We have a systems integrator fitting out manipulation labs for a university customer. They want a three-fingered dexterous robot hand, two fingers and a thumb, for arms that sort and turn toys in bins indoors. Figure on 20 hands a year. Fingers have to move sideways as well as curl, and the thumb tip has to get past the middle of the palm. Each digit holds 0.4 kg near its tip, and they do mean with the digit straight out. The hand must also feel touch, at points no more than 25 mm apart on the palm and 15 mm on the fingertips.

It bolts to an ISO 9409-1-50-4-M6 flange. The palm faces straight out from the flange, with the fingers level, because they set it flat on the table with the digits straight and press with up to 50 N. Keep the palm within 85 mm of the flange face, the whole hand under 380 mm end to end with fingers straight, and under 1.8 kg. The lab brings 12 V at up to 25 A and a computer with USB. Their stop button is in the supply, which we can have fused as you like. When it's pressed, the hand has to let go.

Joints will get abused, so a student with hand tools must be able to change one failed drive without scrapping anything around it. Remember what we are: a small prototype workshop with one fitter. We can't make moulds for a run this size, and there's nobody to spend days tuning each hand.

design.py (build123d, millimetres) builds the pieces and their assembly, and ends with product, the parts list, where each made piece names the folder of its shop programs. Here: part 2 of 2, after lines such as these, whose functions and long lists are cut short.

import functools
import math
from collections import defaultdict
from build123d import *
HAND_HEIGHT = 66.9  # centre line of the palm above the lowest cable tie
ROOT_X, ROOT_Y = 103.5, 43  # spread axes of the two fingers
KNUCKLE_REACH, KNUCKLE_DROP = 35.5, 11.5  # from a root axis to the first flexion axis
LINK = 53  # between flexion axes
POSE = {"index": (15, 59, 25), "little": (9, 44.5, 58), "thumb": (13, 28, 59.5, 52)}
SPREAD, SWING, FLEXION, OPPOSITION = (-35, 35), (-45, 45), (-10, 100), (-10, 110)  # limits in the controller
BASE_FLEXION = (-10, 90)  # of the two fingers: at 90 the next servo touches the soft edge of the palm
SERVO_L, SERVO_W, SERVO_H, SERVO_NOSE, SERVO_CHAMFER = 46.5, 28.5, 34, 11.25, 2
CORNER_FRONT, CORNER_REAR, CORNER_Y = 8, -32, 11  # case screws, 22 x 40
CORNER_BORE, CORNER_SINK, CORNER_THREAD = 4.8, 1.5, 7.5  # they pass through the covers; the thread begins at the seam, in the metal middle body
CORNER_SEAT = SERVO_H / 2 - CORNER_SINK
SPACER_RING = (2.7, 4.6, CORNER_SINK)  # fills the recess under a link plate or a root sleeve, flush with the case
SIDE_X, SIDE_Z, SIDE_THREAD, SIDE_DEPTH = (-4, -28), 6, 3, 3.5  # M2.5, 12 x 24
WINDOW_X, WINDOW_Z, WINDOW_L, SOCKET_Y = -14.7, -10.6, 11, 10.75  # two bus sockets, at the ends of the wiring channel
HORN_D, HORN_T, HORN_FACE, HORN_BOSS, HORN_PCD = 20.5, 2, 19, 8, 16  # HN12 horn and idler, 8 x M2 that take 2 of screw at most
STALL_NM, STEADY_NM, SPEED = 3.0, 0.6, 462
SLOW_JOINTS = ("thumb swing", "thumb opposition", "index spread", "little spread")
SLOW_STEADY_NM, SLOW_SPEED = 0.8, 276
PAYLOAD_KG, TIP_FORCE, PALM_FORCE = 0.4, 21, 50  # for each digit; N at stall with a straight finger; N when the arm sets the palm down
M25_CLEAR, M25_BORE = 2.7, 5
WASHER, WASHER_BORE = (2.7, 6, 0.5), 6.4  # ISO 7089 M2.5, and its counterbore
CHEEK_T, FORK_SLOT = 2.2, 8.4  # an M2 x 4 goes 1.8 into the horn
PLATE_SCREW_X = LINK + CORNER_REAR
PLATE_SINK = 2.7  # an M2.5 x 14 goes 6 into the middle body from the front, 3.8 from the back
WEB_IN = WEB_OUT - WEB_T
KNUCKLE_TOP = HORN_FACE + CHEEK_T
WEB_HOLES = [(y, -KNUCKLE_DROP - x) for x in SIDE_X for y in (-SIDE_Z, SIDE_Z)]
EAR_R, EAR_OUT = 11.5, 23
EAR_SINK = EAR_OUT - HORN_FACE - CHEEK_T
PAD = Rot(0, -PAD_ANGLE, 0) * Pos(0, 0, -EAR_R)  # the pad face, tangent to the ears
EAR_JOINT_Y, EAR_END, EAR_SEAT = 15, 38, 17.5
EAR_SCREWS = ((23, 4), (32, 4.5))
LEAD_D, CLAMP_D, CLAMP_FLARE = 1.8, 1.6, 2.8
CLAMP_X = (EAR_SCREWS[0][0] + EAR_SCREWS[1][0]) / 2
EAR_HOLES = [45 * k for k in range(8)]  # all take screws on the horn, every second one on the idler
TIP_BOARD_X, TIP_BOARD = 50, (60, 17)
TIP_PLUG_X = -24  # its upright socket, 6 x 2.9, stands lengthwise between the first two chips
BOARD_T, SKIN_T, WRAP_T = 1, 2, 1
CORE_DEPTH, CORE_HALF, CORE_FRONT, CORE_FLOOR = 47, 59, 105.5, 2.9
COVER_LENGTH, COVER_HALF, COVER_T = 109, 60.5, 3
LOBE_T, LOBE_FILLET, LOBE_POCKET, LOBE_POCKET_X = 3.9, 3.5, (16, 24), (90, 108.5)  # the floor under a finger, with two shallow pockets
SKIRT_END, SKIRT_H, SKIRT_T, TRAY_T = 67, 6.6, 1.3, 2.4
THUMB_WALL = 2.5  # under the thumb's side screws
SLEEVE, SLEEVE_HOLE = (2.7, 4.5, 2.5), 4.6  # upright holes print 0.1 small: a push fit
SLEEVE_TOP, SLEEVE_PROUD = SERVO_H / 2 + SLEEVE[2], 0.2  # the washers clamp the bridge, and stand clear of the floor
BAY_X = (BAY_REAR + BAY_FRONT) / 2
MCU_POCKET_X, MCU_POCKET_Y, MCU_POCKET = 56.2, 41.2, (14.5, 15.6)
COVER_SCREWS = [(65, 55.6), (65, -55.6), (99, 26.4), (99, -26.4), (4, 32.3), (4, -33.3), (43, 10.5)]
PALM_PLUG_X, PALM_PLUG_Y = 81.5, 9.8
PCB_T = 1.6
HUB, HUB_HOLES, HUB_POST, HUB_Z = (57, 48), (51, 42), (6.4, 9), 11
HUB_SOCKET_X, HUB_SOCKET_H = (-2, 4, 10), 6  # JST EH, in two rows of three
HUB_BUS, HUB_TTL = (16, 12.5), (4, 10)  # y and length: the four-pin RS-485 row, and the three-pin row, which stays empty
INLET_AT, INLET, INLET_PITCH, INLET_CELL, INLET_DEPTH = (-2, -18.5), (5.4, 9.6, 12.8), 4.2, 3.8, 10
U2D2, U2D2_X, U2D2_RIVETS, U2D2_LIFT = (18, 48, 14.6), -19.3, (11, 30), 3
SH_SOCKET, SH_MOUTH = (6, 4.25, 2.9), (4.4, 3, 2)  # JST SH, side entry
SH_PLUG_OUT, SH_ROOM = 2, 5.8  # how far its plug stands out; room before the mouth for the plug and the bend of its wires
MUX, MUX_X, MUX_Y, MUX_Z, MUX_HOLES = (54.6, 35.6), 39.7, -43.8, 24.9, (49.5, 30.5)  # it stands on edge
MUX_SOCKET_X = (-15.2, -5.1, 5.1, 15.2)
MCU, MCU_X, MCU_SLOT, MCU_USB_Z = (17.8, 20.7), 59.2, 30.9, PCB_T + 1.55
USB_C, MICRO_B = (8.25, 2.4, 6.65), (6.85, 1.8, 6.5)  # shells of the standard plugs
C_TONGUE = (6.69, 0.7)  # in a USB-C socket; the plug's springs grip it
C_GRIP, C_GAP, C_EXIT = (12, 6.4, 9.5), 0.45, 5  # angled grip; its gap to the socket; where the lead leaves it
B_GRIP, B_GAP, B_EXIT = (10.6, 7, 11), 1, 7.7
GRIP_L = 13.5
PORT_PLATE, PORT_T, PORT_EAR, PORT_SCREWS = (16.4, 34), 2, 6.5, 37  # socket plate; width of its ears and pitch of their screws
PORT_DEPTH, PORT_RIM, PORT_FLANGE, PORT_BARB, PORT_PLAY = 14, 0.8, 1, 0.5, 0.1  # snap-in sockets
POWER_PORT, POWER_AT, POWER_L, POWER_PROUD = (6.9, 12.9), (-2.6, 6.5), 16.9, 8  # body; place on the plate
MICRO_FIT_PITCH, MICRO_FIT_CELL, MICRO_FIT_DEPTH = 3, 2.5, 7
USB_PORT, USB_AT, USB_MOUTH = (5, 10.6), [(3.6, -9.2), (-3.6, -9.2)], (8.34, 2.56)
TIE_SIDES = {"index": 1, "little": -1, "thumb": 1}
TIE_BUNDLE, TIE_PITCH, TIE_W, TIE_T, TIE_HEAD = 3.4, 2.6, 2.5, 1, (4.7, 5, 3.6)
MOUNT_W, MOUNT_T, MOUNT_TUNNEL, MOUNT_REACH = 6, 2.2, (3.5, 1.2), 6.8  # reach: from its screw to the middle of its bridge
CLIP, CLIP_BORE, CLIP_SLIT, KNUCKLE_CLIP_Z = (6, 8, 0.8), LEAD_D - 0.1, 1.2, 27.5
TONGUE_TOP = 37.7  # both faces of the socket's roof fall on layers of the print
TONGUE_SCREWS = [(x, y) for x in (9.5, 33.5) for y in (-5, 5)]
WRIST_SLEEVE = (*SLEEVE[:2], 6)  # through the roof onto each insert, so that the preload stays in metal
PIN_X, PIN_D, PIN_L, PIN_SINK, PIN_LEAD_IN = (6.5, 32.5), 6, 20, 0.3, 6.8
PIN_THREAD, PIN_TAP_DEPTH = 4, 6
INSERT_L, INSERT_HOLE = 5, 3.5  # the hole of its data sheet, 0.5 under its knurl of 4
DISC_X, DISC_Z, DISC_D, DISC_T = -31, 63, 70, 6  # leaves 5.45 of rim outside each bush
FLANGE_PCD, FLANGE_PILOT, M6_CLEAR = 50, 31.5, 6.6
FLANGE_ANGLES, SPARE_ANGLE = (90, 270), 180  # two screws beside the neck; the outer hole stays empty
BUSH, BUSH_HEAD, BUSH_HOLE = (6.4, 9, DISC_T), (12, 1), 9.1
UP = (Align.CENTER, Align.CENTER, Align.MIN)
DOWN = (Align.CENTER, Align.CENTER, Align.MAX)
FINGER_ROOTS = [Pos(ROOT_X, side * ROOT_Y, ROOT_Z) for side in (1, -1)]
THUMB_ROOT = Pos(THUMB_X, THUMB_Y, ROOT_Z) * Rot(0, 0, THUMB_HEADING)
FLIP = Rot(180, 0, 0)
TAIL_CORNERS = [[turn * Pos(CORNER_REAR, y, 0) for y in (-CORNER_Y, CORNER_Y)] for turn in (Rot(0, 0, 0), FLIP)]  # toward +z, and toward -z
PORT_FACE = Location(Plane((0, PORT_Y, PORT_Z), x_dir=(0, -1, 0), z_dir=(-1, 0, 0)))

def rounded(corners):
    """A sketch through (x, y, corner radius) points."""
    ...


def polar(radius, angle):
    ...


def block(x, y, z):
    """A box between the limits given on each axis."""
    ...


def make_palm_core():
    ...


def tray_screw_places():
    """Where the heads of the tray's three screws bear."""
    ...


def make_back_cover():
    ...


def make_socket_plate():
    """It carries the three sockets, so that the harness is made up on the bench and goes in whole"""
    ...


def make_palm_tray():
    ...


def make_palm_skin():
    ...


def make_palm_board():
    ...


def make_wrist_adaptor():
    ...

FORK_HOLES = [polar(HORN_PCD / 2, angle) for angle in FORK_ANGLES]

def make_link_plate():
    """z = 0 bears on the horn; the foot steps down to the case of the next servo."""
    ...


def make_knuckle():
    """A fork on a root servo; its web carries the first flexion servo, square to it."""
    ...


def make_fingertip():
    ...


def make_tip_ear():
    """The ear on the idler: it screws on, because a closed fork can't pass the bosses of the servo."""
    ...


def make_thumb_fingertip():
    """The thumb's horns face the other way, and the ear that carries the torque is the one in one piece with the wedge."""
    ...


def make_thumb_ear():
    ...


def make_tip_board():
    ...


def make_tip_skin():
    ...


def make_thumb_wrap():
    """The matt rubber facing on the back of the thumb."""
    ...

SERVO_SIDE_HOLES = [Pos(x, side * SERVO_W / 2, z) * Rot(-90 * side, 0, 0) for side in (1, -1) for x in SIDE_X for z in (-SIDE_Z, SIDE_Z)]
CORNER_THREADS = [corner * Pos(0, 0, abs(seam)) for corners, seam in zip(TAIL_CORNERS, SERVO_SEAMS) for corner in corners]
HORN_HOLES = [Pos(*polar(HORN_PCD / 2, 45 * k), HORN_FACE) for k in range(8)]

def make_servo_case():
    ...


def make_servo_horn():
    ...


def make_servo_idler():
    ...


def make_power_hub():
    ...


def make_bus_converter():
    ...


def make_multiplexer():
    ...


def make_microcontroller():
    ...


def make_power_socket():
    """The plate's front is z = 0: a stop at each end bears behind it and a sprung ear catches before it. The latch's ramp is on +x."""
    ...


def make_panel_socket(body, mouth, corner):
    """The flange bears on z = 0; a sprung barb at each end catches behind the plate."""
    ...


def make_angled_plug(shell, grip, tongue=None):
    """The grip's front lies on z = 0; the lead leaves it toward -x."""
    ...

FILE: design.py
def make_screw(d, length, head_d, head_h, key, form):
    """form: cap (ISO 4762), button (ISO 7380), sunk (ISO 10642) or pan (thread-forming, cross recess)."""
    r, head = d / 2, head_d / 2
    top = 0 if form == "sunk" else head_h
    point = (0.1 * d, 0.8 * d) if form == "pan" else (0.38 * d, 0.12 * d)
    with BuildPart() as screw:
        with BuildSketch(Plane.XZ):
            with BuildLine():
                neck = (r, -head_h) if form == "sunk" else (r, 0)
                Polyline((0, top), (0, -length), (point[0], -length), (r, point[1] - length), neck, (head, 0))
                if form == "sunk":
                    Line((head, 0), (0, 0))
                elif form == "cap":
                    Polyline((head, 0), (head, 0.9 * top), (head - 0.08 * d, top), (0, top))
                else:
                    rim, crown = (0.15 * top, 0.42 * head) if form == "button" else (0.5 * top, 0.66 * head)
                    Line((head, 0), (head, rim))
                    RadiusArc((head, rim), (crown, top), -head)
                    Line((crown, top), (0, top))
            make_face()
        revolve(axis=Axis.Z)
        with BuildSketch(Plane.XY.offset(top)):
            if form == "pan":
                Rectangle(key, key / 4)
                Rectangle(key / 4, key)
            else:
                RegularPolygon(key / 2, 6, major_radius=False)
        extrude(amount=-0.55 * head_h, mode=Mode.SUBTRACT)
    return screw.part


def make_insert():
    """As it sits once melted in: the plastic has flowed into its knurl, so it is drawn at the size of its hole"""
    with BuildPart() as insert:
        Cylinder(INSERT_HOLE / 2, INSERT_L, align=DOWN)
        Hole(1.25)
    return insert.part


def make_ring(bore, outside, length):
    """A washer, spacer ring or sleeve."""
    with BuildPart() as ring:
        Cylinder(outside / 2, length, align=UP)
        Hole(bore / 2)
    return ring.part


def make_flange_bush():
    """Its head bears on z = 0."""
    with BuildPart() as bush:
        Cylinder(BUSH[1] / 2, BUSH[2], align=DOWN)
        chamfer(bush.faces().sort_by(Axis.Z)[0].edges(), 0.3)
        Cylinder(BUSH_HEAD[0] / 2, BUSH_HEAD[1], align=UP)
        Hole(BUSH[0] / 2)
    return bush.part


def make_wrist_dowel():
    """ISO 8733; its tapped end lies on z = 0."""
    with BuildPart() as dowel:
        Cylinder(PIN_D / 2, PIN_L, align=DOWN)
        chamfer(dowel.faces().sort_by(Axis.Z)[0].edges(), 0.6)
        Hole(PIN_THREAD / 2, PIN_TAP_DEPTH)
    return dowel.part


def make_cable_clip():
    """A pad with adhesive on z = 0, and a slit ring along x that the sensor lead snaps into."""
    with BuildPart() as clip:
        Box(*CLIP, align=UP)
        with BuildSketch(Plane.YZ):
            with Locations((0, CLIP[2] + CLIP_BORE / 2)):
                Circle(CLIP_BORE / 2 + 0.7)
                Circle(CLIP_BORE / 2, mode=Mode.SUBTRACT)
                Rectangle(CLIP_SLIT, CLIP_BORE, align=(Align.CENTER, Align.MIN), mode=Mode.SUBTRACT)
        extrude(amount=2, both=True)
    return clip.part


def make_tie_mount():
    """It is screwed down on z = 0; the tie passes under the bridge at its end."""
    start, end = MOUNT_REACH - TIE_PITCH / 2, MOUNT_REACH + TIE_PITCH / 2
    tunnel, window = (-MOUNT_TUNNEL[0] / 2, MOUNT_TUNNEL[0] / 2), start - TIE_BUNDLE / 2 - TIE_T
    with BuildPart() as mount:
        extrude(rounded([(-MOUNT_W / 2, -MOUNT_W / 2, 2), (MOUNT_W / 2, -MOUNT_W / 2, 2), (MOUNT_W / 2, end, 0.5), (-MOUNT_W / 2, end, 0.5)]), MOUNT_T)
        add(block(tunnel, (window, end), (0, MOUNT_TUNNEL[1])), mode=Mode.SUBTRACT)
        add(block(tunnel, (window, start), (0, MOUNT_T)), mode=Mode.SUBTRACT)
        Hole(M25_CLEAR / 2)
    return mount.part


def make_cable_tie():
    """Drawn tight round the bridge of its mount, whose underside is z = 0, and two leads that run along x; its tail is cut off."""
    width, height = TIE_BUNDLE + TIE_PITCH, MOUNT_T - MOUNT_TUNNEL[1] + TIE_BUNDLE
    with BuildPart() as tie:
        with BuildSketch(Plane.YZ):
            with Locations((0, height / 2)):
                RectangleRounded(width + 2 * TIE_T, height + 2 * TIE_T, TIE_BUNDLE / 2 + TIE_T)
                RectangleRounded(width, height, TIE_BUNDLE / 2, mode=Mode.SUBTRACT)
        extrude(amount=TIE_W / 2, both=True)
        with Locations((0, 0, height + 0.4)):
            Box(*TIE_HEAD, align=UP)
    return tie.part


# ================================================================ Where everything stands, and the order in which it gets there

HAND = Pos(0, 0, HAND_HEIGHT) * Location(Plane((0, 0, 0), x_dir=(-1, 0, 0), z_dir=(0, 1, 0)))
SERVO = "Dynamixel XM430-W210-R bus servo, 12 V, 2.3 A, 3.0 N m, 212.6:1 metal gears, magnetic encoder, RS-485"
SLOW_SERVO = "Dynamixel XM430-W350-R bus servo, 12 V, 2.3 A, 4.1 N m, 353.5:1 metal gears, magnetic encoder, RS-485"
PLACES, BODIES = defaultdict(list), defaultdict(list, palm=[])
JOINS, JOINTS, DRIVES, TOOLS, LOADS, FRAMES = [], [], [], [], [], {}


def spot(frame, *xyz):
    return [round(v, 3) for v in (frame * Pos(*xyz)).position]


def way(frame, *xyz):
    return [round(v, 5) for v in ((frame * Pos(*xyz)).position - frame.position).normalized()]


def place(piece, at, body="palm"):
    PLACES[piece].append(at)
    BODIES[body].append(name := f"{piece}-{len(PLACES[piece])}")
    return name


def put(copies, frame, direction=(0, 0, 1), travel=15):
    return {"put": [copies] if isinstance(copies, str) else copies, "from": way(frame, *direction), "travel": travel}


def screws(piece, seats, body="palm", travel=15):
    """One step that drives a screw at each of several parallel seats."""
    return put([place(piece, seat, body) for seat in seats], seats[0], travel=travel)


def washered(piece, seats, travel=15):
    """The same for screws that come with a captive washer."""
    steps = []
    for seat in seats:
        screw = place(piece, seat * Pos(0, 0, WASHER[2]))
        steps += [{"group": f"{screw} with washer", "steps": [{"put": [screw]}, put(place("Washer", seat), seat, (0, 0, -1), 20)]},
                  put(f"@{screw} with washer", seat, travel=travel)]
    return steps


def servo(joint, case_at, horn_at, on, limits, angle, axis, tail):
    """A servo with its idler: the case on one body, horn and idler on the next. tail: what sits in the four recesses of its tail."""
    kind, steady, speed = ("Slow servo", SLOW_STEADY_NM, SLOW_SPEED) if joint in SLOW_JOINTS else ("Servo", STEADY_NM, SPEED)
    case, horn = place(f"{kind} case", case_at, on), place(f"{kind} horn", horn_at, joint)
    steps = [{"put": [case, horn]}, put(place("Servo idler", horn_at * FLIP, joint), horn_at * FLIP)]
    steps += [screws(tail, [case_at * corner * Pos(0, 0, CORNER_SEAT) for corner in corners], on) for corners in TAIL_CORNERS]
    JOINTS.append({"name": joint, "type": "hinge", "on": on, "moves": joint, "at": spot(horn_at, 0, 0, 0), "axis": axis, "range": [end - angle for end in limits]})
    DRIVES.append({"joint": joint, "by": [case, horn], "rated": steady, "peak": STALL_NM, "speed": speed, "brake": False})
    LOADS.append({"joint": joint, "newton_metres": STALL_NM})
    return steps


def tie_mount(name):
    """At the upper front hole in the open side of a digit's root servo."""
    side = TIE_SIDES[name]
    return FRAMES[name][0][1] * Location(Plane((SIDE_X[0], side * SERVO_W / 2, SIDE_Z), x_dir=(-side, 0, 0), z_dir=(0, side, 0)))


def digit(name, root, joints, limits, horn_side):
    """Lays out one digit from its root servo to its tip, and returns it as a group that is built aside."""
    angles, turned = POSE[name], Rot(-90 * horn_side, 0, 0)
    joints = [f"{name} {joint}" for joint in joints]
    fork = root * Rot(0, 0, angles[0])
    base = fork * Pos(KNUCKLE_REACH, 0, -KNUCKLE_DROP)
    links, at = [], base
    for angle in angles[1:]:
        links.append(at * Rot(0, angle, 0))
        at = links[-1] * Pos(LINK, 0, 0)
    FRAMES[name] = [("palm", root), (joints[0], base), *zip(joints[1:], links)]

    root_servo = servo(joints[0], root * FLIP, fork * FLIP, "palm", limits[0], angles[0], way(root, 0, 0, 1), "Root ring")
    mount = tie_mount(name)
    root_servo += [put(place("Tie mount", mount), mount), screws("Side screw", [mount * Pos(0, 0, MOUNT_T)])]
    steps = servo(joints[1], base * Rot(0, 90, 0) * turned, links[0] * turned, joints[0], limits[1], angles[1], way(base, 0, 1, 0), "Servo screw")
    clip_at = base * Pos(0, -horn_side * SERVO_H / 2, KNUCKLE_CLIP_Z) * Rot(90 * horn_side, 0, 90)
    JOINS.append([clip := place("Cable clip", clip_at, joints[0]), DRIVES[-1]["by"][0], "glue"])  # self-adhesive
    steps += [
        put(clip, clip_at),
        put(place("Knuckle", fork, joints[0]), fork, (-1, 0, 0)),
        screws("Button screw", [fork * Pos(WEB_IN, y, z) * Rot(0, -90, 0) for y, z in WEB_HOLES], joints[0], 35),
        {"group": joints[0], "steps": root_servo},
        put(f"@{joints[0]}", fork, (-1, 0, 0), 40),
        *[screws("Cheek screw", [face * Pos(x, y, KNUCKLE_TOP) for x, y in FORK_HOLES], joints[0]) for face in (fork, fork * FLIP)],
    ]
    for k, link in enumerate(links[:-1], 1):
        faces = (link * turned, link * turned * FLIP)
        following = servo(joints[k + 1], link * Pos(LINK, 0, 0) * turned, links[k] * turned, joints[k], limits[k + 1], angles[k + 1], way(link, 0, 1, 0), "Spacer ring")
        for face in faces:
            steps.append(put(plate := place("Link plate", face * Pos(0, 0, HORN_FACE), joints[k]), face))
            steps.append(screws("Horn screw", [face * Pos(x, y, HORN_FACE + CHEEK_T) for x, y in FORK_HOLES], joints[k]))
            if face is faces[0]:
                steps += [{"group": joints[k + 1], "steps": following}, put(f"@{joints[k + 1]}", faces[1], travel=50)]
            steps.append(screws("Case screw", [face * Pos(PLATE_SCREW_X, y, HORN_FACE + CHEEK_T - PLATE_SINK) for y in (-CORNER_Y, CORNER_Y)], joints[k], 20))
        steps.append(put(clip := place("Cable clip", face * Pos(PLATE_SCREW_X, 0, HORN_FACE + CHEEK_T), joints[k]), face))
        JOINS.append([clip, plate, "glue"])  # self-adhesive

    tip, body = links[-1], joints[-1]
    wedge, ear = (place(piece, tip, body) for piece in (("Fingertip", "Tip ear") if horn_side > 0 else ("Thumb fingertip", "Thumb ear")))
    board = place("Tip board", tip * PAD * Pos(TIP_BOARD_X, 0, 0), body)
    skin = place("Tip skin", tip * PAD * Pos(0, 0, -SKIN_T), body)
    JOINS.extend([[board, wedge, "glue"], [skin, wedge, "glue"]])  # silicone adhesive
    sensing = [{"put": [wedge]}, put(board, tip * PAD, (0, 0, -1)), put(skin, tip * PAD, (0, 0, -1))]
    if name == "thumb":
        wrap = place("Thumb wrap", tip * Pos(0, 0, EAR_R), body)
        JOINS.append([wrap, wedge, "glue"])  # contact adhesive; it peels off to reach the plug
        sensing.append(put(wrap, tip))
    on_horn, on_idler = ([face * Pos(*polar(HORN_PCD / 2, a), EAR_OUT - EAR_SINK) for a in EAR_HOLES] for face in (tip * turned, tip * turned * FLIP))
    steps += [
        {"group": f"{name} wedge", "steps": sensing},
        put(f"@{name} wedge", tip * turned, travel=50),
        screws("Ear screw", on_horn, body),
        put(ear, tip * turned * FLIP),
        screws("Tapping screw", [tip * Pos(x, -horn_side * EAR_SEAT, z) * Rot(90 * horn_side, 0, 0) for x, z in EAR_SCREWS], body),
        screws("Ear screw", on_idler[::2], body),
    ]
    TOOLS.append({"on": skin, "at": spot(tip * PAD, 70, 0, -SKIN_T), "payload_kg": PAYLOAD_KG})
    LOADS.append({"on": wedge, "newtons": TIP_FORCE, "way": way(tip * PAD, 0, 0, 1), "at": spot(tip * PAD, 70, 0, 0)})
    return [{"group": name, "steps": steps}, put(f"@{name}", root, (1, 0, 0), 60)]


def root_screws(root, x, y, washers):
    """Two sleeves and screws down through the bridge, two up through the floor, and two screws through the outer wall, whose face lies at y."""
    steps = []
    for corners in TAIL_CORNERS:
        steps.append(screws("Root sleeve", [root * corner * Pos(0, 0, SERVO_H / 2) for corner in corners]))
        steps += washered("Root screw", [root * corner * Pos(0, 0, SLEEVE_TOP) for corner in corners], 25)
    seats = [root * Pos(x, y, z) * Rot(math.copysign(90, -y), 0, 0) for z in (-SIDE_Z, SIDE_Z)]
    return steps + (washered("Side screw", seats) if washers else [screws("Side screw", seats)])


HUB_AT = HAND * Pos(BAY_X, 0, HUB_Z)
U2D2_AT = HUB_AT * Pos(U2D2_X, 0, PCB_T)
MUX_AT = HAND * Pos(MUX_X, MUX_Y - PCB_T / 2, MUX_Z) * Rot(-90, 0, 0)
MCU_AT = HAND * Location(Plane((MCU_X + PCB_T / 2, MCU_POCKET_Y, CORE_DEPTH - MCU_SLOT + MCU[1] / 2), x_dir=(0, 1, 0), z_dir=(-1, 0, 0)))
B_PLUG_AT = U2D2_AT * Pos(0, -U2D2[1] / 2 - B_GAP, U2D2_LIFT + 5) * Rot(-90, 0, 0)
C_PLUG_AT = MCU_AT * Pos(0, -MCU[1] / 2 - C_GAP, MCU_USB_Z) * Rot(-90, 0, 0)
PORTS_AT = HAND * PORT_FACE
FLANGE_SEATS = [HAND * Pos(DISC_X, 0, DISC_Z) * Pos(*polar(FLANGE_PCD / 2, angle)) * FLIP for angle in FLANGE_ANGLES]
WRIST_SEATS = [HAND * Pos(x, y, TONGUE_TOP) for x, y in TONGUE_SCREWS]
INDEX_ROOT, LITTLE_ROOT = (HAND * root for root in FINGER_ROOTS)

# No liquid threadlocker is used anywhere, as it cracks ABS. Every screw that goes into metal, the servos' own apart, is bought with a dry nylon
# locking patch (DIN 267-28). Root and wrist screws are tightened to 0.4 N m on their sleeves; side screws, which clamp plastic, only to 0.05 N m
# over the patch's drag (100 N, 5 MPa under a washer). Those in the palm and the tips are of non-magnetic A2
ORDER = [
    {"put": [place("Palm core", HAND)]},
    {"group": "harness", "steps": [  # its leads, with their plugs on, go ahead through the opening and are picked up in the empty side pocket
        {"put": [place("Socket plate", PORTS_AT * Pos(0, 0, -PORT_T))]},
        put(place("Power socket", PORTS_AT * Pos(*POWER_AT)), PORTS_AT, (0, 0, -1), 20),
        put([place("USB socket", PORTS_AT * Pos(*at)) for at in USB_AT], PORTS_AT, travel=20),
    ]},
    put("@harness", PORTS_AT, travel=20),
    screws("Tapping screw", [PORTS_AT * Pos(0, side * PORT_SCREWS / 2) for side in (1, -1)]),
    *digit("thumb", HAND * THUMB_ROOT, ("swing", "opposition", "base", "tip"), (SWING, OPPOSITION, FLEXION, FLEXION), -1),
    *root_screws(HAND * THUMB_ROOT, SIDE_X[0], -SERVO_W / 2 - THUMB_WALL, washers=False),
    *digit("index", INDEX_ROOT, ("spread", "base", "tip"), (SPREAD, BASE_FLEXION, FLEXION), 1),
    *root_screws(INDEX_ROOT, SIDE_X[1], CORE_HALF - ROOT_Y, washers=True),
    *digit("little", LITTLE_ROOT, ("spread", "base", "tip"), (SPREAD, BASE_FLEXION, FLEXION), 1),
    *root_screws(LITTLE_ROOT, SIDE_X[1], ROOT_Y - CORE_HALF, washers=True),
    put(place("Power hub", HUB_AT), HAND, travel=45),
    screws("Hub screw", [HUB_AT * Pos(i * HUB_HOLES[0] / 2, j * HUB_HOLES[1] / 2, PCB_T) for i in (1, -1) for j in (1, -1)], travel=50),
    put(place("Bus converter", U2D2_AT), HAND, travel=45),
    {"put": [place("Converter plug", B_PLUG_AT)], "path": [[14 * v for v in way(HAND, 0, -1, 0)], [35 * v for v in way(HAND, 0, 0, 1)]]},
    put([place("Multiplexer", MUX_AT), place("Microcontroller", MCU_AT)], HAND, travel=45),  # their sensor leads are plugged first
    put(place("Microcontroller plug", C_PLUG_AT), HAND, travel=20),
    {"put": [place("Cable tie", tie_mount(name) * Pos(0, MOUNT_REACH, MOUNT_TUNNEL[1])) for name in FRAMES], "in_place": "tied"},
    {"group": "wrist", "steps": [
        {"put": [place("Wrist adaptor", HAND)]},
        screws("Insert", WRIST_SEATS),
        screws("Flange bush", FLANGE_SEATS),
    ]},
    put("@wrist", HAND, (-1, 0, 0), 50),
    screws("Wrist sleeve", WRIST_SEATS),
    *washered("Wrist screw", [seat * Pos(0, 0, WRIST_SLEEVE[2]) for seat in WRIST_SEATS], 20),
    screws("Wrist dowel", [HAND * Pos(x, 0, PIN_SINK) * FLIP for x in PIN_X], travel=25),
    {"group": "palm face", "steps": [
        {"put": [place("Palm tray", HAND)]},
        put(place("Palm board", HAND * Pos(0, 0, -BOARD_T)), HAND),
        put(place("Palm skin", HAND * Pos(0, 0, -TRAY_T - SKIN_T)), HAND, (0, 0, -1)),
    ]},
    put("@palm face", HAND, (0, 0, -1), 14),
    *[screws("Tapping screw", [HAND * seat]) for seat in tray_screw_places()],
    put(place("Back cover", HAND * Pos(0, 0, CORE_DEPTH)), HAND, travel=10),
    screws("Tapping screw", [HAND * Pos(x, y, CORE_DEPTH + COVER_T) for x, y in COVER_SCREWS], travel=11),
    screws("Flange screw", [seat * Pos(0, 0, BUSH_HEAD[1]) for seat in FLANGE_SEATS], travel=20),
]
JOINS += [
    ["Palm skin-1", "Palm tray-1", "glue"],  # silicone adhesive
    ["Palm board-1", "Palm tray-1", "glue"],  # bedded in epoxy all over, flush with the tray's rim, so that it can't shift under the skin
    *[[socket, "Socket plate-1", "snap"] for socket in ("Power socket-1", "USB socket-1", "USB socket-2")],
    *[[f"Flange bush-{k + 1}", "Wrist adaptor-1", "glue"] for k in range(len(FLANGE_ANGLES))],  # epoxy, in a bond line of 0.05
    *[[f"Wrist dowel-{k + 1}", "Palm core-1", "press"] for k in range(len(PIN_X))],
    *[[f"Cable tie-{k + 1}", f"Tie mount-{k + 1}", "tie"] for k in range(len(FRAMES))],
    ["Bus converter-1", "Power hub-1", "press"],  # nylon push rivets that spread under the board
    ["Converter plug-1", "Bus converter-1", "press"],  # both plugs are held by the spring latches of their sockets
    ["Microcontroller plug-1", "Microcontroller-1", "press"],
    *[[f"Insert-{k + 1}", "Wrist adaptor-1", "press"] for k in range(len(TONGUE_SCREWS))],  # knurled, and melted in with a hot tip
]


def tapped(seats, d, pitch, depth):
    return [{"male": False, "d": d, "pitch": pitch, "from": spot(seat, 0, 0, 0), "to": spot(seat, 0, 0, -depth)} for seat in seats]


def headings(points, leaves, enters):
    """The way a smooth lead runs at each of its points."""
    inner = [(b - a).normalized() * (c - b).length + (c - b).normalized() * (b - a).length for a, b, c in zip(points, points[1:], points[2:])]
    return [leaves, *[along.normalized() for along in inner], enters]


def lead(kind, leaves, enters, *runs):
    """The wires of a lead through runs of ((body, frame), point, ...); it leaves its first socket and enters its last along the given ways.

    A fourth number in a point says how far the wires of a loose loop part there.
    """
    d, wires = kind
    bodies, points, parting = zip(*[(body, Vector(spot(frame, *point[:3])), (*point, 1)[3]) for (body, frame), *run in runs for point in run])
    ends = Vector(way(runs[0][0][1], *leaves)), Vector(way(runs[-1][0][1], *enters))
    rings, across = [], Vector(way(runs[0][0][1], 1, 1, 1))
    for point, along, apart in zip(points, headings(points, *ends), parting):
        across = (across - along * across.dot(along)).normalized()
        lay = across * (apart * d * 0.75 if wires > 1 else 0)
        rings.append([point + lay.rotate(Axis((0, 0, 0), along), 360 * k / wires) for k in range(wires)])
    return [{"d": d, "finish": "black rubber", "through": [[body, list(point), list(along)] for body, point, along in zip(bodies, wire, headings(wire, *ends))]}
            for wire in zip(*rings)]


def sh_plug(mouth):
    """Two points of a lead on its way into a side-entry socket: the back of its plug, and the socket's floor."""
    return [spot(HAND.inverse() * mouth, 0, y, PCB_T + SH_SOCKET[2] / 2) for y in (SH_PLUG_OUT, -SH_MOUTH[1])]


def tied(side, row):
    """Where the bus (row -1) or the sensor lead (row 1) lies in a cable tie, in the frame of the root servo."""
    return [(SIDE_X[0] + x, side * (SERVO_W / 2 + MOUNT_T + TIE_BUNDLE / 2), SIDE_Z + MOUNT_REACH + row * TIE_PITCH / 2) for x in (2 * row, -2 * row)]


def sided(side, *points):
    return [(x, side * y, z) for x, y, z in points]


def tip_lead(tip, link, side, runs, heading, cores):
    """The sensor lead of a digit whose idlers lie on that side: its cores in the tip, its jacket through the runs, and its cores again at the multiplexer."""
    return [*lead(CORES, Z, (0, side, 0), (tip, *sided(side, *TIP_CORES, TIP_LOOP[0]))),
            *lead(JACKET, (0, side, 0), heading, (tip, *sided(side, *TIP_LOOP)), (link, *sided(side, *LINK_LOOP, *PLATE_CLIP)), *runs),
            *lead(CORES, heading, NZ, (PALM, runs[-1][-1], *cores))]


# Rails
#   12 V, 25 A: outside supply with its latching stop button and four fuses -> 8-way power socket (9 A a contact) -> four pairs of FEP wire: the first 0.75 mm2 (14 A), the others 0.5 mm2 (11 A).
#     The stop button cuts this rail and so all ten drives; the servos have no brakes, and let go. Each servo holds its own driver and encoder and stalls at 2.3 A.
#       pair 1, fuse 7.5 A, 6.9 A at stall: keyed Mini-Fit plug (9 A) in the inlet, and switch of the 10 A power hub, which stays on -> one lead to each of the three root servos
#       pair 2, fuse 7.5 A, 6.9 A at stall: trunk to the thumb's opposition, base and tip servos
#       pairs 3 and 4, fuses 5 A, 4.6 A at stall: trunks to the base and tip servos of index and little finger
#     A trunk passes through each servo's wiring channel and feeds it by a spliced 21 AWG tail, so no JST EH plug (3 A) carries more than one servo's 2.3 A
#     Temperature limits: 55 C, so that no case burns a hand; 50 C on the tip servos, whose horns carry PLA and which stay under 40 C at rated torque.
#   RS-485: bus converter -> hub -> the three root servos, and on from socket to socket beside the trunk: four wires over each joint.
#     The hub has three RS-485 sockets, so the converter's lead is spliced into the thumb's, behind their common plug
#   5 V, 0.5 A, twice: USB socket -> angled plug -> bus converter; USB socket -> angled plug -> microcontroller.
#   3.3 V, 0.2 A and I2C: microcontroller -> multiplexer -> two leads of four 28 AWG wires to the palm board, and to each tip board (33 mA) a flexing
#     cable of four 32 AWG cores in a PUR jacket, all on JST SH plugs. It is gripped in the tip, on every link and at the root servo, so each joint has
#     its own loop and no plug is pulled; its jacket is stripped only inside the tip and the core.
#   The outside leads are tied to the eye in the neck.
#   Each span over a joint is at least 5 longer than the joint's range needs.
#   The JST and Mini-Fit plugs are not drawn; the wires run straight for their length
BUS, TRUNK, POWER, SENSOR, USB = (1.3, 4), (1.3, 2), (1.5, 1), (0.7, 4), (2.4, 1)  # diameter, and wires that lie loose
JACKET, CORES = (LEAD_D, 1), (0.5, 4)
PALM, (I0, I1, I2, I3), (L0, L1, L2, L3), (T0, T1, T2, T3, T4) = ("palm", HAND), FRAMES["index"], FRAMES["little"], FRAMES["thumb"]
X, Y, Z, NX, NY, NZ = (1, 0, 0), (0, 1, 0), (0, 0, 1), (-1, 0, 0), (0, -1, 0), (0, 0, -1)
HUB_PLUGS = [(BAY_X + x, HUB_BUS[0], HUB_Z + PCB_T + 2) for x in HUB_SOCKET_X]
SHARED_PLUG = [spot(Pos(*HUB_PLUGS[0]), 0, y, 0) for y in (-2, 2)]  # the converter's wires, and the thumb's
INLET_TOP = Pos(BAY_X, 0, HUB_Z + PCB_T) * Pos(*INLET_AT, INLET[2])
INLET_PLUG = [[spot(INLET_TOP, 0, side * INLET_PITCH / 2, z) for z in (INLET_DEPTH, 0, -INLET_DEPTH)] for side in (-1, 1)]  # from its back to each cell's floor
CONVERTER_BUS = (BAY_X + U2D2_X, 12, HUB_Z + PCB_T + U2D2_LIFT + U2D2[2] - 6)
CONVERTER_USB = spot(HAND.inverse() * B_PLUG_AT, B_GRIP[0] / 2 - GRIP_L, 0, -B_EXIT)
MCU_USB = spot(HAND.inverse() * C_PLUG_AT, C_GRIP[0] / 2 - GRIP_L, 0, -C_EXIT)
LINK_SOCKET, CLIP_Y = LINK + WINDOW_X, HORN_FACE + CHEEK_T + CLIP[2] + CLIP_BORE / 2
PLATE_CLIP = [(PLATE_SCREW_X + x, CLIP_Y, 0) for x in (3, -3)]
KNUCKLE_CLIP = [(0, SERVO_H / 2 + CLIP[2] + CLIP_BORE / 2, KNUCKLE_CLIP_Z + z) for z in (-3, 3)]
MCU_PLUG = sh_plug(MCU_AT * Pos(0, MCU[1] / 2))
MUX_UPPER = [sh_plug(MUX_AT * Pos(x, -MUX[1] / 2) * Rot(0, 0, 180)) for x in MUX_SOCKET_X]
MUX_LOWER = [sh_plug(MUX_AT * Pos(x, MUX[1] / 2)) for x in MUX_SOCKET_X]
MUX_MAIN = sh_plug(MUX_AT * Pos(-MUX[0] / 2, 0) * Rot(0, 0, 90))
TIP_PLUG = spot(PAD, TIP_BOARD_X + TIP_PLUG_X, 0, BOARD_T)
TIP_CORES = [TIP_PLUG, (26.3, 0, 1.5), (26.3, 2.5, 4), (27, 5, 2), (CLAMP_X, 7, -0.7)]
TIP_LOOP = [(CLAMP_X, 9, -1.5), (CLAMP_X, 13.2, 0.3), *[(CLAMP_X, EAR_JOINT_Y, z) for z in (4.8, 6, 10.5, EAR_R)], (27, 15.5, 15), (10.5, 27, 16.5), (6, 29.5, 13.5)]
LINK_LOOP = [(48, 27, 0), (34, 24, 0)]
POWER_PINS = [spot(PORT_FACE * Pos(*POWER_AT), 0, MICRO_FIT_PITCH * (k - 1.5), POWER_PROUD - POWER_L) for k in range(4)]  # the middle of each pair
HUB_PINS = [(POWER_PINS[0][0], POWER_PINS[0][1] + side * MICRO_FIT_PITCH / 2, POWER_PINS[0][2]) for side in (-1, 1)]
USB_TAGS = [spot(PORT_FACE, *at, -PORT_DEPTH) for at in USB_AT]
CHANNEL_Z = 2 - WINDOW_Z  # where a trunk lies in a servo's wiring channel

LEADS = [
    # Supply and USB
    lead(POWER, X, NZ,  # 12 V to the hub
         (PALM, HUB_PINS[0], (24.5, -29.5, 23), (36, -35, 16.5), (45, -37.5, 15.5), (55, -32, 11.5), (63, -26, 15.5), (64, -25, 22),
          (60, -25.5, 29.5), (59, -25.5, 38), (65, -24, 43.5), (72, -21, 39.5), *INLET_PLUG[0])),
    lead(POWER, X, NZ,  # and its return
         (PALM, HUB_PINS[1], (24.5, -27.5, 22.5), (34.5, -32, 16.5), (44.5, -33.5, 15.5), (54, -29, 12), (64, -24.5, 14.5), (66, -24, 21),
          (63.5, -25, 27.5), (60.5, -24.5, 35), (63.5, -22, 42.5), (71.5, -17, 40), *INLET_PLUG[1])),
    lead(TRUNK, X, NY,  # trunk to the little finger
         (PALM, POWER_PINS[1], (27.5, -32, 27), (42, -36.5, 30.5), (51, -33.5, 39), (55, -25, 41), (65, -13.5, 38), (81, -14, 38), (90.5, -26, 39.5)),
         (L0, (WINDOW_X, 5, CHANNEL_Z), (WINDOW_X, -SOCKET_Y, CHANNEL_Z))),
    lead(TRUNK, X, Y,  # trunk to the index
         (PALM, POWER_PINS[2], (28.5, -30.5, 31.5), (37, -34, 34.5), (48, -33, 40.5), (52.5, -23.5, 40.5), (61.5, -8, 36), (82, 8, 38), (90.5, 23.5, 39.5)),
         (I0, (WINDOW_X, -5, CHANNEL_Z), (WINDOW_X, SOCKET_Y, CHANNEL_Z))),
    lead(TRUNK, X, Y,  # trunk to the thumb, beside its bus lead
         (PALM, POWER_PINS[3], (26.5, -30.5, 34), (35.5, -37, 37.5), (47, -34, 43), (50, -22, 41.5), (60, -5, 38.5), (80.5, 13, 42), (89, 28, 42.5), (89, 44, 42.5), (86.5, 57, 42.5),
          (76.5, 65, 38), (62.5, 69.5, 37.5), (52, 70, 40), (44.5, 66.5, 43.5), (36.5, 60.5, 44), (28, 55, 40)),
         (T0, (WINDOW_X, SOCKET_Y, CHANNEL_Z))),
    *[lead(TRUNK, X, X, (link, *[(x, -side * CHANNEL_Z, -WINDOW_X) for x in (-SOCKET_Y, SOCKET_Y)])) for link, side in ((I1, 1), (L1, 1), (T1, -1))],  # across the first flexion servos
    lead(TRUNK, Z, Z, (T2, *[(LINK_SOCKET, CHANNEL_Z, z) for z in (-SOCKET_Y, SOCKET_Y)])),  # and across the thumb's base servo
    lead(USB, X, X,  # to the bus converter
         (PALM, USB_TAGS[0], (21, -32, 15.5), (34, -35, 20.5), (43, -33, 20.5), CONVERTER_USB)),
    lead(USB, X, Y,  # to the microcontroller
         (PALM, USB_TAGS[1], (24.5, -24.5, 18), (31, -29.5, 26), (40, -38.5, 36), (51, -34, 41.5), (53, -18.5, 43), (51, 0.5, 39.5),
          (55, 18, 40), MCU_USB)),
    # Servo bus
    lead(BUS, Z, NZ,  # converter to hub
         (PALM, CONVERTER_BUS, (57, 12, 33), (65, 12.5, 38.5), (72.5, 13.5, 31), SHARED_PLUG[0])),
    lead(BUS, Z, Y,  # hub to index
         (PALM, HUB_PLUGS[2], (85.5, 16.5, 25), (87, 20.5, 33), (88.5, 26.5, 36)), (I0, (WINDOW_X, -SOCKET_Y, -WINDOW_Z))),
    lead(BUS, Z, NY,  # hub to little finger
         (PALM, HUB_PLUGS[1], (79.5, 15, 25), (81, 6, 31), (85, -15, 33), (88, -25, 36)), (L0, (WINDOW_X, SOCKET_Y, -WINDOW_Z))),
    lead(BUS, Z, NZ,  # hub to thumb, along the edge of the palm
         (PALM, SHARED_PLUG[1], (74, 18, 27.5), (80, 20, 39), (85.5, 27, 43.5), (86, 44, 45), (84, 55.5, 45), (75.5, 63.5, 41), (63, 67.5, 40),
          (50.5, 66, 40.5), (45, 63, 44.5), (37, 57.5, 43)), (T0, (WINDOW_X, -SOCKET_Y, -WINDOW_Z))),
    lead(BUS, Y, Y,  # index, over the spread joint
         (I0, (WINDOW_X, SOCKET_Y, -WINDOW_Z), (-12.5, 16, 11), *tied(1, -1), (3, 22, 11), (5.5, 30.5, 9.5, 2), (9.5, 37.5, 14.5, 2), (17.5, 25.5, 28.5, 2)),
         (I1, (-15, 10.5, 39), (-18, -4, 37.5), (-14, -18.5, 35), (-10.5, -24, 24), (-10.5, -19.5, 17), (-SOCKET_Y, WINDOW_Z, -WINDOW_X))),
    lead(BUS, NY, NZ,  # index, over the base joint
         (I1, (SOCKET_Y, WINDOW_Z, -WINDOW_X), (11, -19.5, 17.5), (16, -22.5, 27), (20.5, -11, 32), (18.5, 17, 31, 1.5)),
         (I2, (0.5, 20, 30, 2.5), (21, 18, 21, 2), (31, 4, 22), (37, -8, 20), (LINK_SOCKET, WINDOW_Z, SOCKET_Y))),
    lead(BUS, NY, Y,  # little finger, over the spread joint
         (L0, (WINDOW_X, -SOCKET_Y, -WINDOW_Z), (-12.5, -16, 11), *tied(-1, -1), (1.5, -18.5, 11)),
         (L1, (-24, -22.5, 2, 1.5), (-11, -21, 10.5), (-SOCKET_Y, WINDOW_Z, -WINDOW_X))),
    lead(BUS, NY, Y,  # little finger, over the base joint
         (L1, (SOCKET_Y, WINDOW_Z, -WINDOW_X), (11.5, -19.5, 17.5), (16.5, -27, 17)),
         (L2, (12.5, -29, 13.5, 1.5), (18, -28, 4), (27.5, -29.5, -4), (35, -22, -9.5), (LINK_SOCKET, WINDOW_Z, -SOCKET_Y))),
    lead(BUS, Y, NY,  # thumb, over the swing joint
         (T0, (WINDOW_X, SOCKET_Y, -WINDOW_Z), (-12.5, 16, 11), *tied(1, -1), (1, 19, 12), (6.5, 25, 16, 1.5)),
         (T1, (-18.5, 26.5, 31.5, 1.5), (-8.5, 26, 32.5, 1.5), (-4.5, 22, 22.5), (-9, 17, 15.5), (-SOCKET_Y, -WINDOW_Z, -WINDOW_X))),
    lead(BUS, Y, NY,  # thumb, over the opposition joint
         (T1, (SOCKET_Y, -WINDOW_Z, -WINDOW_X), (7.5, 21, 16.5)),
         (T2, (-2.5, 32, 12, 2), (11.5, 36, 8, 2.5), (19.5, 32, 7.5, 2), (33.5, 22, 9), (LINK_SOCKET, -WINDOW_Z, SOCKET_Y))),
    lead(BUS, Y, NY,  # thumb, over the base joint
         (T2, (LINK_SOCKET, -WINDOW_Z, -SOCKET_Y), (33.5, 24.5, -7.5), (28.5, 38.5, -6), (44.5, 42.5, -13)),
         (T3, (22.5, 34.5, -5.5), (35, 23.5, -9), (LINK_SOCKET, -WINDOW_Z, -SOCKET_Y))),
    # Touch sensors
    lead(SENSOR, NZ, X,  # microcontroller to multiplexer
         (PALM, *MCU_PLUG[::-1], (53.5, 39.5, 11), (51, 37.5, 12), (52, 35, 23.5), (51, 27, 32), (50, 15, 34), (49, 0, 34), (48.5, -15, 36.5), (48.5, -26.5, 40),
          (44.5, -37.5, 35.5), (30, -38, 27), (18.5, -38, 29.5), (9.6, -37.2, 31.1), (8.2, -38, 29.6), (8, -39.9, 26.7), (9.3, -41, 25.4), *MUX_MAIN)),
    lead(SENSOR, Z, Z,  # palm board, first half; its loop under the hub lets the tray come away
         (PALM, (PALM_PLUG_X, -PALM_PLUG_Y, 0), (79.5, -7.5, 7), (73.5, 3, 9.5), (66, 14, 8), (57, 13.5, 7), (52.5, 1.5, 7.5), (57, -12.5, 7.5),
          (58, -24.5, 7.5), (56, -33, 4.5), (55.3, -38.7, 2.6), (55.1, -40.4, 3.5), *MUX_LOWER[3])),
    lead(SENSOR, Z, Z,  # palm board, second half
         (PALM, (PALM_PLUG_X, PALM_PLUG_Y, 0), (79.5, 11, 5.5), (73.5, 16, 8.5), (64, 21, 5.5), (54.5, 17, 4.5), (49.5, 8, 5), (50.5, -7.5, 4.5),
          (56, -18.5, 5), (53, -29, 5), (48.5, -33.5, 4.5), (45.8, -38.4, 2.5), (45.2, -40.3, 3.4), *MUX_LOWER[2])),
    tip_lead(I3, I2, -1, [  # index
        (I2, (12.5, -24, -0.5)),
        (I1, (-3.5, -30.5, 5), (-1.5, -21, 18.5), *sided(-1, *KNUCKLE_CLIP), (-1, -18.5, 36.5), (-9.5, -2, 43.5), (-11.5, 12, 44)),
        (I0, (13, 31.5, 18), (10, 26.5, 13), (0.5, 18.5, 14), *tied(1, 1), (-12.5, 15.5, 16), (-15, 10.5, 18.5)),
        (PALM, (90, 31, 44), (82.5, 12, 45), (62, -12, 43.5), (54, -24.5, 45))],
        (-1, -2, 0), [(50, -32.5, 45.5), (46.5, -38.6, 47.2), (45.4, -40.4, 46.2), *MUX_UPPER[2]]),
    tip_lead(L3, L2, -1, [  # little finger
        (L2, (11, -24.5, -0.5)),
        (L1, (-4.5, -27.5, 4), (-1, -20, 18.5), *sided(-1, *KNUCKLE_CLIP), (-1, -19.5, 38), (-9.5, -23.5, 45), (-22, -25, 35.5)),
        (L0, (3, -18.5, 14.5), *tied(-1, 1), (-11.5, -16.5, 16), (-15.5, -10, 18.5)),
        (PALM, (87, -28, 44), (80, -19, 43), (66, -15.5, 41.5), (57, -20, 43.5), (54.5, -27, 44.5))],
        NY, [(54.5, -32, 45), (54.9, -39.2, 46.9), (54.9, -40.1, 46.4), *MUX_UPPER[3]]),
    tip_lead(T4, T3, 1, [  # thumb
        (T3, (7.5, 25.5, 3)), (T2, (48.5, 27.5, 6), (33, 24.5, 2.5), *PLATE_CLIP, (10, 25.5, -1.5)),
        (T1, (-1.5, 31.5, 6.5), (-1.5, 22.5, 18), *KNUCKLE_CLIP, (0, 19, 38), (-9, 25.5, 46.5), (-20, 29, 40)),
        (T0, (6, 23.5, 16.5), (2, 19.5, 14.5), *tied(1, 1), (-14, 14, 16.5), (-15, 5, 19), (-10.5, -10, 20)),
        (PALM, (43.5, 64, 48), (59, 65, 47.5), (74, 67, 46), (81, 55, 45), (81, 44, 45), (84, 28.5, 44.5), (75.5, 12, 44), (58, -8, 45), (51, -22, 45))],
        (-1, -3, 0), [(48, -31, 45.5), (41.2, -35.8, 46.7), (37.4, -38.9, 47.2), (35.5, -40.7, 46.2), *MUX_UPPER[1]]),
]


def pose(**angles):
    return {body: target - now for name, targets in angles.items() for (body, _), target, now in zip(FRAMES[name][1:], targets, POSE[name])}


if __name__ == "__main__":
    def copies(piece, shape):
        return [at * shape for at in PLACES[piece]]

    joint = {joint["name"]: joint for joint in JOINTS}
    joint["thumb opposition"]["after"] = {"thumb base": -POSE["thumb"][2], "thumb tip": -POSE["thumb"][3]}  # the thumb opposes fully when it is straight
    joint["index spread"]["after"] = {"little spread": -POSE["little"][0]}

    horn_screw, button_screw = make_screw(2, 4, 3.8, 2, 1.5, "cap"), make_screw(2.5, 5, 4.7, 1.4, 1.5, "button")
    assembly = Compound(children=[
        *copies("Palm core", make_palm_core()),  # Palm core
        *copies("Back cover", make_back_cover()),  # Back cover
        *copies("Palm tray", make_palm_tray()),  # Palm tray
        *copies("Palm board", make_palm_board()),  # Palm board
        *copies("Palm skin", make_palm_skin()),  # Palm skin
        *copies("Wrist adaptor", make_wrist_adaptor()),  # Wrist adaptor
        *copies("Socket plate", make_socket_plate()),  # Socket plate
        *copies("Knuckle", make_knuckle()),  # Knuckle
        *copies("Link plate", make_link_plate()),  # Link plate
        *copies("Fingertip", make_fingertip()),  # Fingertip
        *copies("Tip ear", make_tip_ear()),  # Tip ear
        *copies("Thumb fingertip", make_thumb_fingertip()),  # Thumb fingertip
        *copies("Thumb ear", make_thumb_ear()),  # Thumb ear
        *copies("Tip board", make_tip_board()),  # Tip board
        *copies("Tip skin", make_tip_skin()),  # Tip skin
        *copies("Thumb wrap", make_thumb_wrap()),  # Thumb wrap
        *copies("Servo case", make_servo_case()),  # Servo case
        *copies("Servo horn", make_servo_horn()),  # Servo horn
        *copies("Slow servo case", make_servo_case()),  # Slow servo case
        *copies("Slow servo horn", make_servo_horn()),  # Slow servo horn
        *copies("Servo idler", make_servo_idler()),  # Servo idler
        *copies("Power hub", make_power_hub()),  # Power hub
        *copies("Bus converter", make_bus_converter()),  # Bus converter
        *copies("Multiplexer", make_multiplexer()),  # Multiplexer
        *copies("Microcontroller", make_microcontroller()),  # Microcontroller
        *copies("Power socket", make_power_socket()),  # Power socket
        *copies("USB socket", make_panel_socket(USB_PORT, USB_MOUTH, 1.2)),  # USB socket
        *copies("Converter plug", make_angled_plug(MICRO_B, B_GRIP)),  # Converter plug
        *copies("Microcontroller plug", make_angled_plug(USB_C, C_GRIP, C_TONGUE)),  # Microcontroller plug
        *copies("Horn screw", horn_screw),  # Horn screw
        *copies("Ear screw", horn_screw),  # Ear screw
        *copies("Cheek screw", make_screw(2, 4, 4.48, 1.24, 1.3, "sunk")),  # Cheek screw
        *copies("Button screw", button_screw),  # Button screw
        *copies("Side screw", button_screw),  # Side screw
        *copies("Washer", make_ring(*WASHER)),  # Washer
        *copies("Case screw", make_screw(2.5, 14, 4.5, 2.5, 2, "cap")),  # Case screw
        *copies("Spacer ring", make_ring(*SPACER_RING)),  # Spacer ring
        *copies("Servo screw", make_screw(2.5, 12, 4.7, 1.4, 1.5, "button")),  # Servo screw
        *copies("Root screw", make_screw(2.5, 16, 4.7, 1.4, 1.5, "button")),  # Root screw
        *copies("Root sleeve", make_ring(*SLEEVE)),  # Root sleeve
        *copies("Root ring", make_ring(*SPACER_RING)),  # Root ring
        *copies("Wrist sleeve", make_ring(*WRIST_SLEEVE)),  # Wrist sleeve
        *copies("Wrist dowel", make_wrist_dowel()),  # Wrist dowel
        *copies("Wrist screw", make_screw(2.5, 12, 4.5, 2.5, 2, "cap")),  # Wrist screw
        *copies("Flange screw", make_screw(6, 14, 10, 6, 5, "cap")),  # Flange screw
        *copies("Flange bush", make_flange_bush()),  # Flange bush
        *copies("Tapping screw", make_screw(2.2, 9.5, 4.2, 1.8, 2.2, "pan")),  # Tapping screw
        *copies("Hub screw", make_screw(2.9, 9.5, 5.5, 2.4, 2.9, "pan")),  # Hub screw
        *copies("Insert", make_insert()),  # Insert
        *copies("Tie mount", make_tie_mount()),  # Tie mount
        *copies("Cable tie", make_cable_tie()),  # Cable tie
        *copies("Cable clip", make_cable_clip()),  # Cable clip
    ])

    product = {
        "name": "D'Manus three-fingered dexterous robot hand",
        "yearly": 20,
        "part_of": "robot arm",
        "stands": False,
        "mounted": ["Wrist adaptor-1"],
        "pieces": {
            "Palm core": {"folder": "palm_core", "material": "ABS", "finish": "#232324 plastic"},  # core and cover bear the heat of the root servos
            "Back cover": {"folder": "back_cover", "material": "ABS", "finish": "#232324 plastic"},
            "Palm tray": {"folder": "palm_tray", "material": "PLA", "finish": "#232324 plastic"},
            "Palm board": {"folder": "palm_board", "material": "FR4", "finish": "black plastic"},
            # The skins hold their own weight of NdFeB powder, and are magnetised through their thickness, north outward.
            "Palm skin": {"folder": "palm_skin", "material": "silicone", "finish": "#2e2e2e rubber"},
            "Wrist adaptor": {"folder": "wrist_adaptor", "material": "PLA", "finish": "#232324 plastic"},
            "Socket plate": {"folder": "socket_plate", "material": "aluminium 5052-H32", "finish": "#232324 paint"},
            "Knuckle": {"folder": "knuckle", "material": "aluminium 6061-T6", "finish": "aluminium"},
            "Link plate": {"folder": "link_plate", "material": "aluminium 6061-T6", "finish": "aluminium"},
            "Fingertip": {"folder": "fingertip", "material": "PLA", "finish": "#232324 plastic"},
            "Tip ear": {"folder": "tip_ear", "material": "PLA", "finish": "#232324 plastic"},
            "Thumb fingertip": {"folder": "thumb_fingertip", "material": "PLA", "finish": "#232324 plastic"},
            "Thumb ear": {"folder": "thumb_ear", "material": "PLA", "finish": "#232324 plastic"},
            "Tip board": {"folder": "tip_board", "material": "FR4", "finish": "black plastic"},
            "Tip skin": {"folder": "tip_skin", "material": "silicone", "finish": "#48484a rubber"},
            "Thumb wrap": {"folder": "thumb_wrap", "material": "rubber", "finish": "#404042 rubber"},
            "Servo case": {"bought": SERVO, "material": "aluminium", "finish": "#18181a paint", "grams": 76,  # its back cover, which holds no thread, is of plastic
                           "threads": tapped(SERVO_SIDE_HOLES, 2.5, 0.45, SIDE_THREAD) + tapped(CORNER_THREADS, 2.5, 0.45, CORNER_THREAD)},
            "Servo horn": {"bought": SERVO, "material": "aluminium", "finish": "aluminium", "grams": 6, "threads": tapped(HORN_HOLES, 2, 0.4, HORN_T)},
            "Slow servo case": {"bought": SLOW_SERVO, "material": "aluminium", "finish": "#18181a paint", "grams": 76,
                                "threads": tapped(SERVO_SIDE_HOLES, 2.5, 0.45, SIDE_THREAD) + tapped(CORNER_THREADS, 2.5, 0.45, CORNER_THREAD)},
            "Slow servo horn": {"bought": SLOW_SERVO, "material": "aluminium", "finish": "aluminium", "grams": 6, "threads": tapped(HORN_HOLES, 2, 0.4, HORN_T)},
            "Servo idler": {"bought": "Dynamixel HN12-I101 idler with its bearing", "material": "aluminium", "finish": "aluminium", "grams": 3, "threads": tapped(HORN_HOLES, 2, 0.4, HORN_T)},
            "Power hub": {"bought": "U2D2 power hub board with switch, 12 V 10 A", "material": "FR4", "finish": "#1f5fa8 plastic", "grams": 19},
            "Bus converter": {"bought": "U2D2 USB to RS-485 converter, 5 V", "material": "PC", "finish": "clear", "grams": 9},
            "Multiplexer": {"bought": "Qwiic 8-channel I2C multiplexer board TCA9548A, 3.3 V", "material": "FR4", "finish": "#c8202a plastic", "grams": 8},
            "Microcontroller": {"bought": "QT Py SAMD21 microcontroller board, USB-C, 3.3 V 600 mA out", "material": "FR4", "finish": "black plastic", "grams": 2.2},
            "Power socket": {"bought": "Micro-Fit+ 8-way DC supply inlet, keyed snap-in panel socket with latch ramp, 12 V, 9 A a contact", "material": "PA6", "finish": "black plastic", "grams": 3},
            "USB socket": {"bought": "USB-C supply and data inlet, snap-in panel socket with solder tags, 5 V 3 A", "material": "PA6", "finish": "black plastic", "grams": 2},
            "Converter plug": {"bought": "USB plug, micro-B, angled, moulded on its lead, 2 A", "material": "PVC", "finish": "black plastic", "grams": 1.5},
            "Microcontroller plug": {"bought": "USB plug, USB-C, angled, moulded on its lead, 3 A", "material": "PVC", "finish": "black plastic", "grams": 1.5},
            "Horn screw": {"bought": "ISO4762 M2x4", "finish": "stainless steel"},
            "Ear screw": {"bought": "ISO4762 M2x4", "finish": "blackened steel"},
            "Cheek screw": {"bought": "ISO10642 M2x4", "finish": "stainless steel"},
            "Button screw": {"bought": "ISO7380 M2.5x5", "finish": "stainless steel"},
            "Side screw": {"bought": "ISO7380 M2.5x5", "finish": "blackened steel"},
            "Washer": {"bought": "ISO7089 M2.5", "finish": "blackened steel"},  # captive on its screw
            "Case screw": {"bought": "ISO4762 M2.5x14", "finish": "stainless steel"},
            "Spacer ring": {"bought": "Dynamixel X-series spacer ring, 4.6 x 1.5", "material": "acetal (POM)", "finish": "black plastic", "grams": 0.02},  # it comes with the servo
            "Servo screw": {"bought": "ISO7380 M2.5x12", "finish": "stainless steel"},  # the servo's own case screw
            "Root screw": {"bought": "ISO7380 M2.5x16", "finish": "stainless steel"},
            "Root sleeve": {"bought": "round spacer M2.5 x 2.5, bore 2.7, outside 4.5, brass", "material": "brass", "finish": "brass", "grams": 0.22},
            "Root ring": {"bought": "round spacer M2.5 x 1.5, bore 2.7, outside 4.6, brass", "material": "brass", "finish": "brass", "grams": 0.14},
            "Wrist sleeve": {"bought": "round spacer M2.5 x 6, bore 2.7, outside 4.5, brass", "material": "brass", "finish": "brass", "grams": 0.52},
            "Wrist dowel": {"bought": "dowel pin 6 m6 x 20 with M4 drawing thread, ISO 8733, non-magnetic stainless", "material": "stainless steel", "finish": "stainless steel", "grams": 3.9},
            "Wrist screw": {"bought": "ISO4762 M2.5x12", "finish": "stainless steel"},
            "Flange screw": {"bought": "ISO4762 M6x14", "finish": "stainless steel", "hosted": True},
            "Flange bush": {"bought": "headed compression limiter for M6, 9 x 6, plain steel", "material": "steel", "finish": "blackened steel", "grams": 2.1},
            "Tapping screw": {"bought": "TAPPING 2.2x9.5", "finish": "blackened steel"},
            "Hub screw": {"bought": "TAPPING 2.9x9.5"},
            "Insert": {"bought": "INSERT M2.5x5"},
            "Tie mount": {"bought": "low-profile screw mount for a 2.5 cable tie, M2.5, nylon", "material": "PA6", "finish": "black plastic", "grams": 0.12},
            "Cable tie": {"bought": "cable tie 2.5 x 100, nylon, 80 N", "material": "PA6", "finish": "black plastic", "grams": 0.15, "flexible": True},
            "Cable clip": {"bought": "self-adhesive cable clip that grips a 1.8 mm lead", "material": "PA6", "finish": "black plastic", "grams": 0.1},
        },
        "bodies": BODIES,
        "joins": JOINS,
        "joints": JOINTS,
        "drives": DRIVES,
        "tools": TOOLS,
        "cables": [wire for wires in LEADS for wire in wires],
        "order": ORDER,
        "show": [
            {"move": pose(index=(33, 0, 0), little=(4, 0, 0), thumb=(20, 0, 0, 0)), "seconds": 1.5},
            {"move": pose(index=(12, 20, 20), little=(25, 20, 20), thumb=(-40, 30, 20, 20)), "seconds": 1.4},
            {"move": pose(index=(-4, 70, 50), little=(4, 70, 50), thumb=(-40, 60, 30, 30)), "seconds": 1.6},
            {"move": pose(**POSE), "seconds": 1.5},
        ],
        "spec": {"grams": 1500, "volts": 12, "mates": [["Wrist adaptor-1", "PCD 50"]],
                 "loads": [*LOADS, *[{"on": "Palm tray-1", "newtons": PALM_FORCE, "way": way(HAND, 0, 0, 1), "at": spot(HAND, x, y, -TRAY_T)}
                                     for x, y in ((BAY_X, 0), (LOBE_POCKET_X[1], ROOT_Y))]]},  # on the middle of the palm, and on a lobe
    }
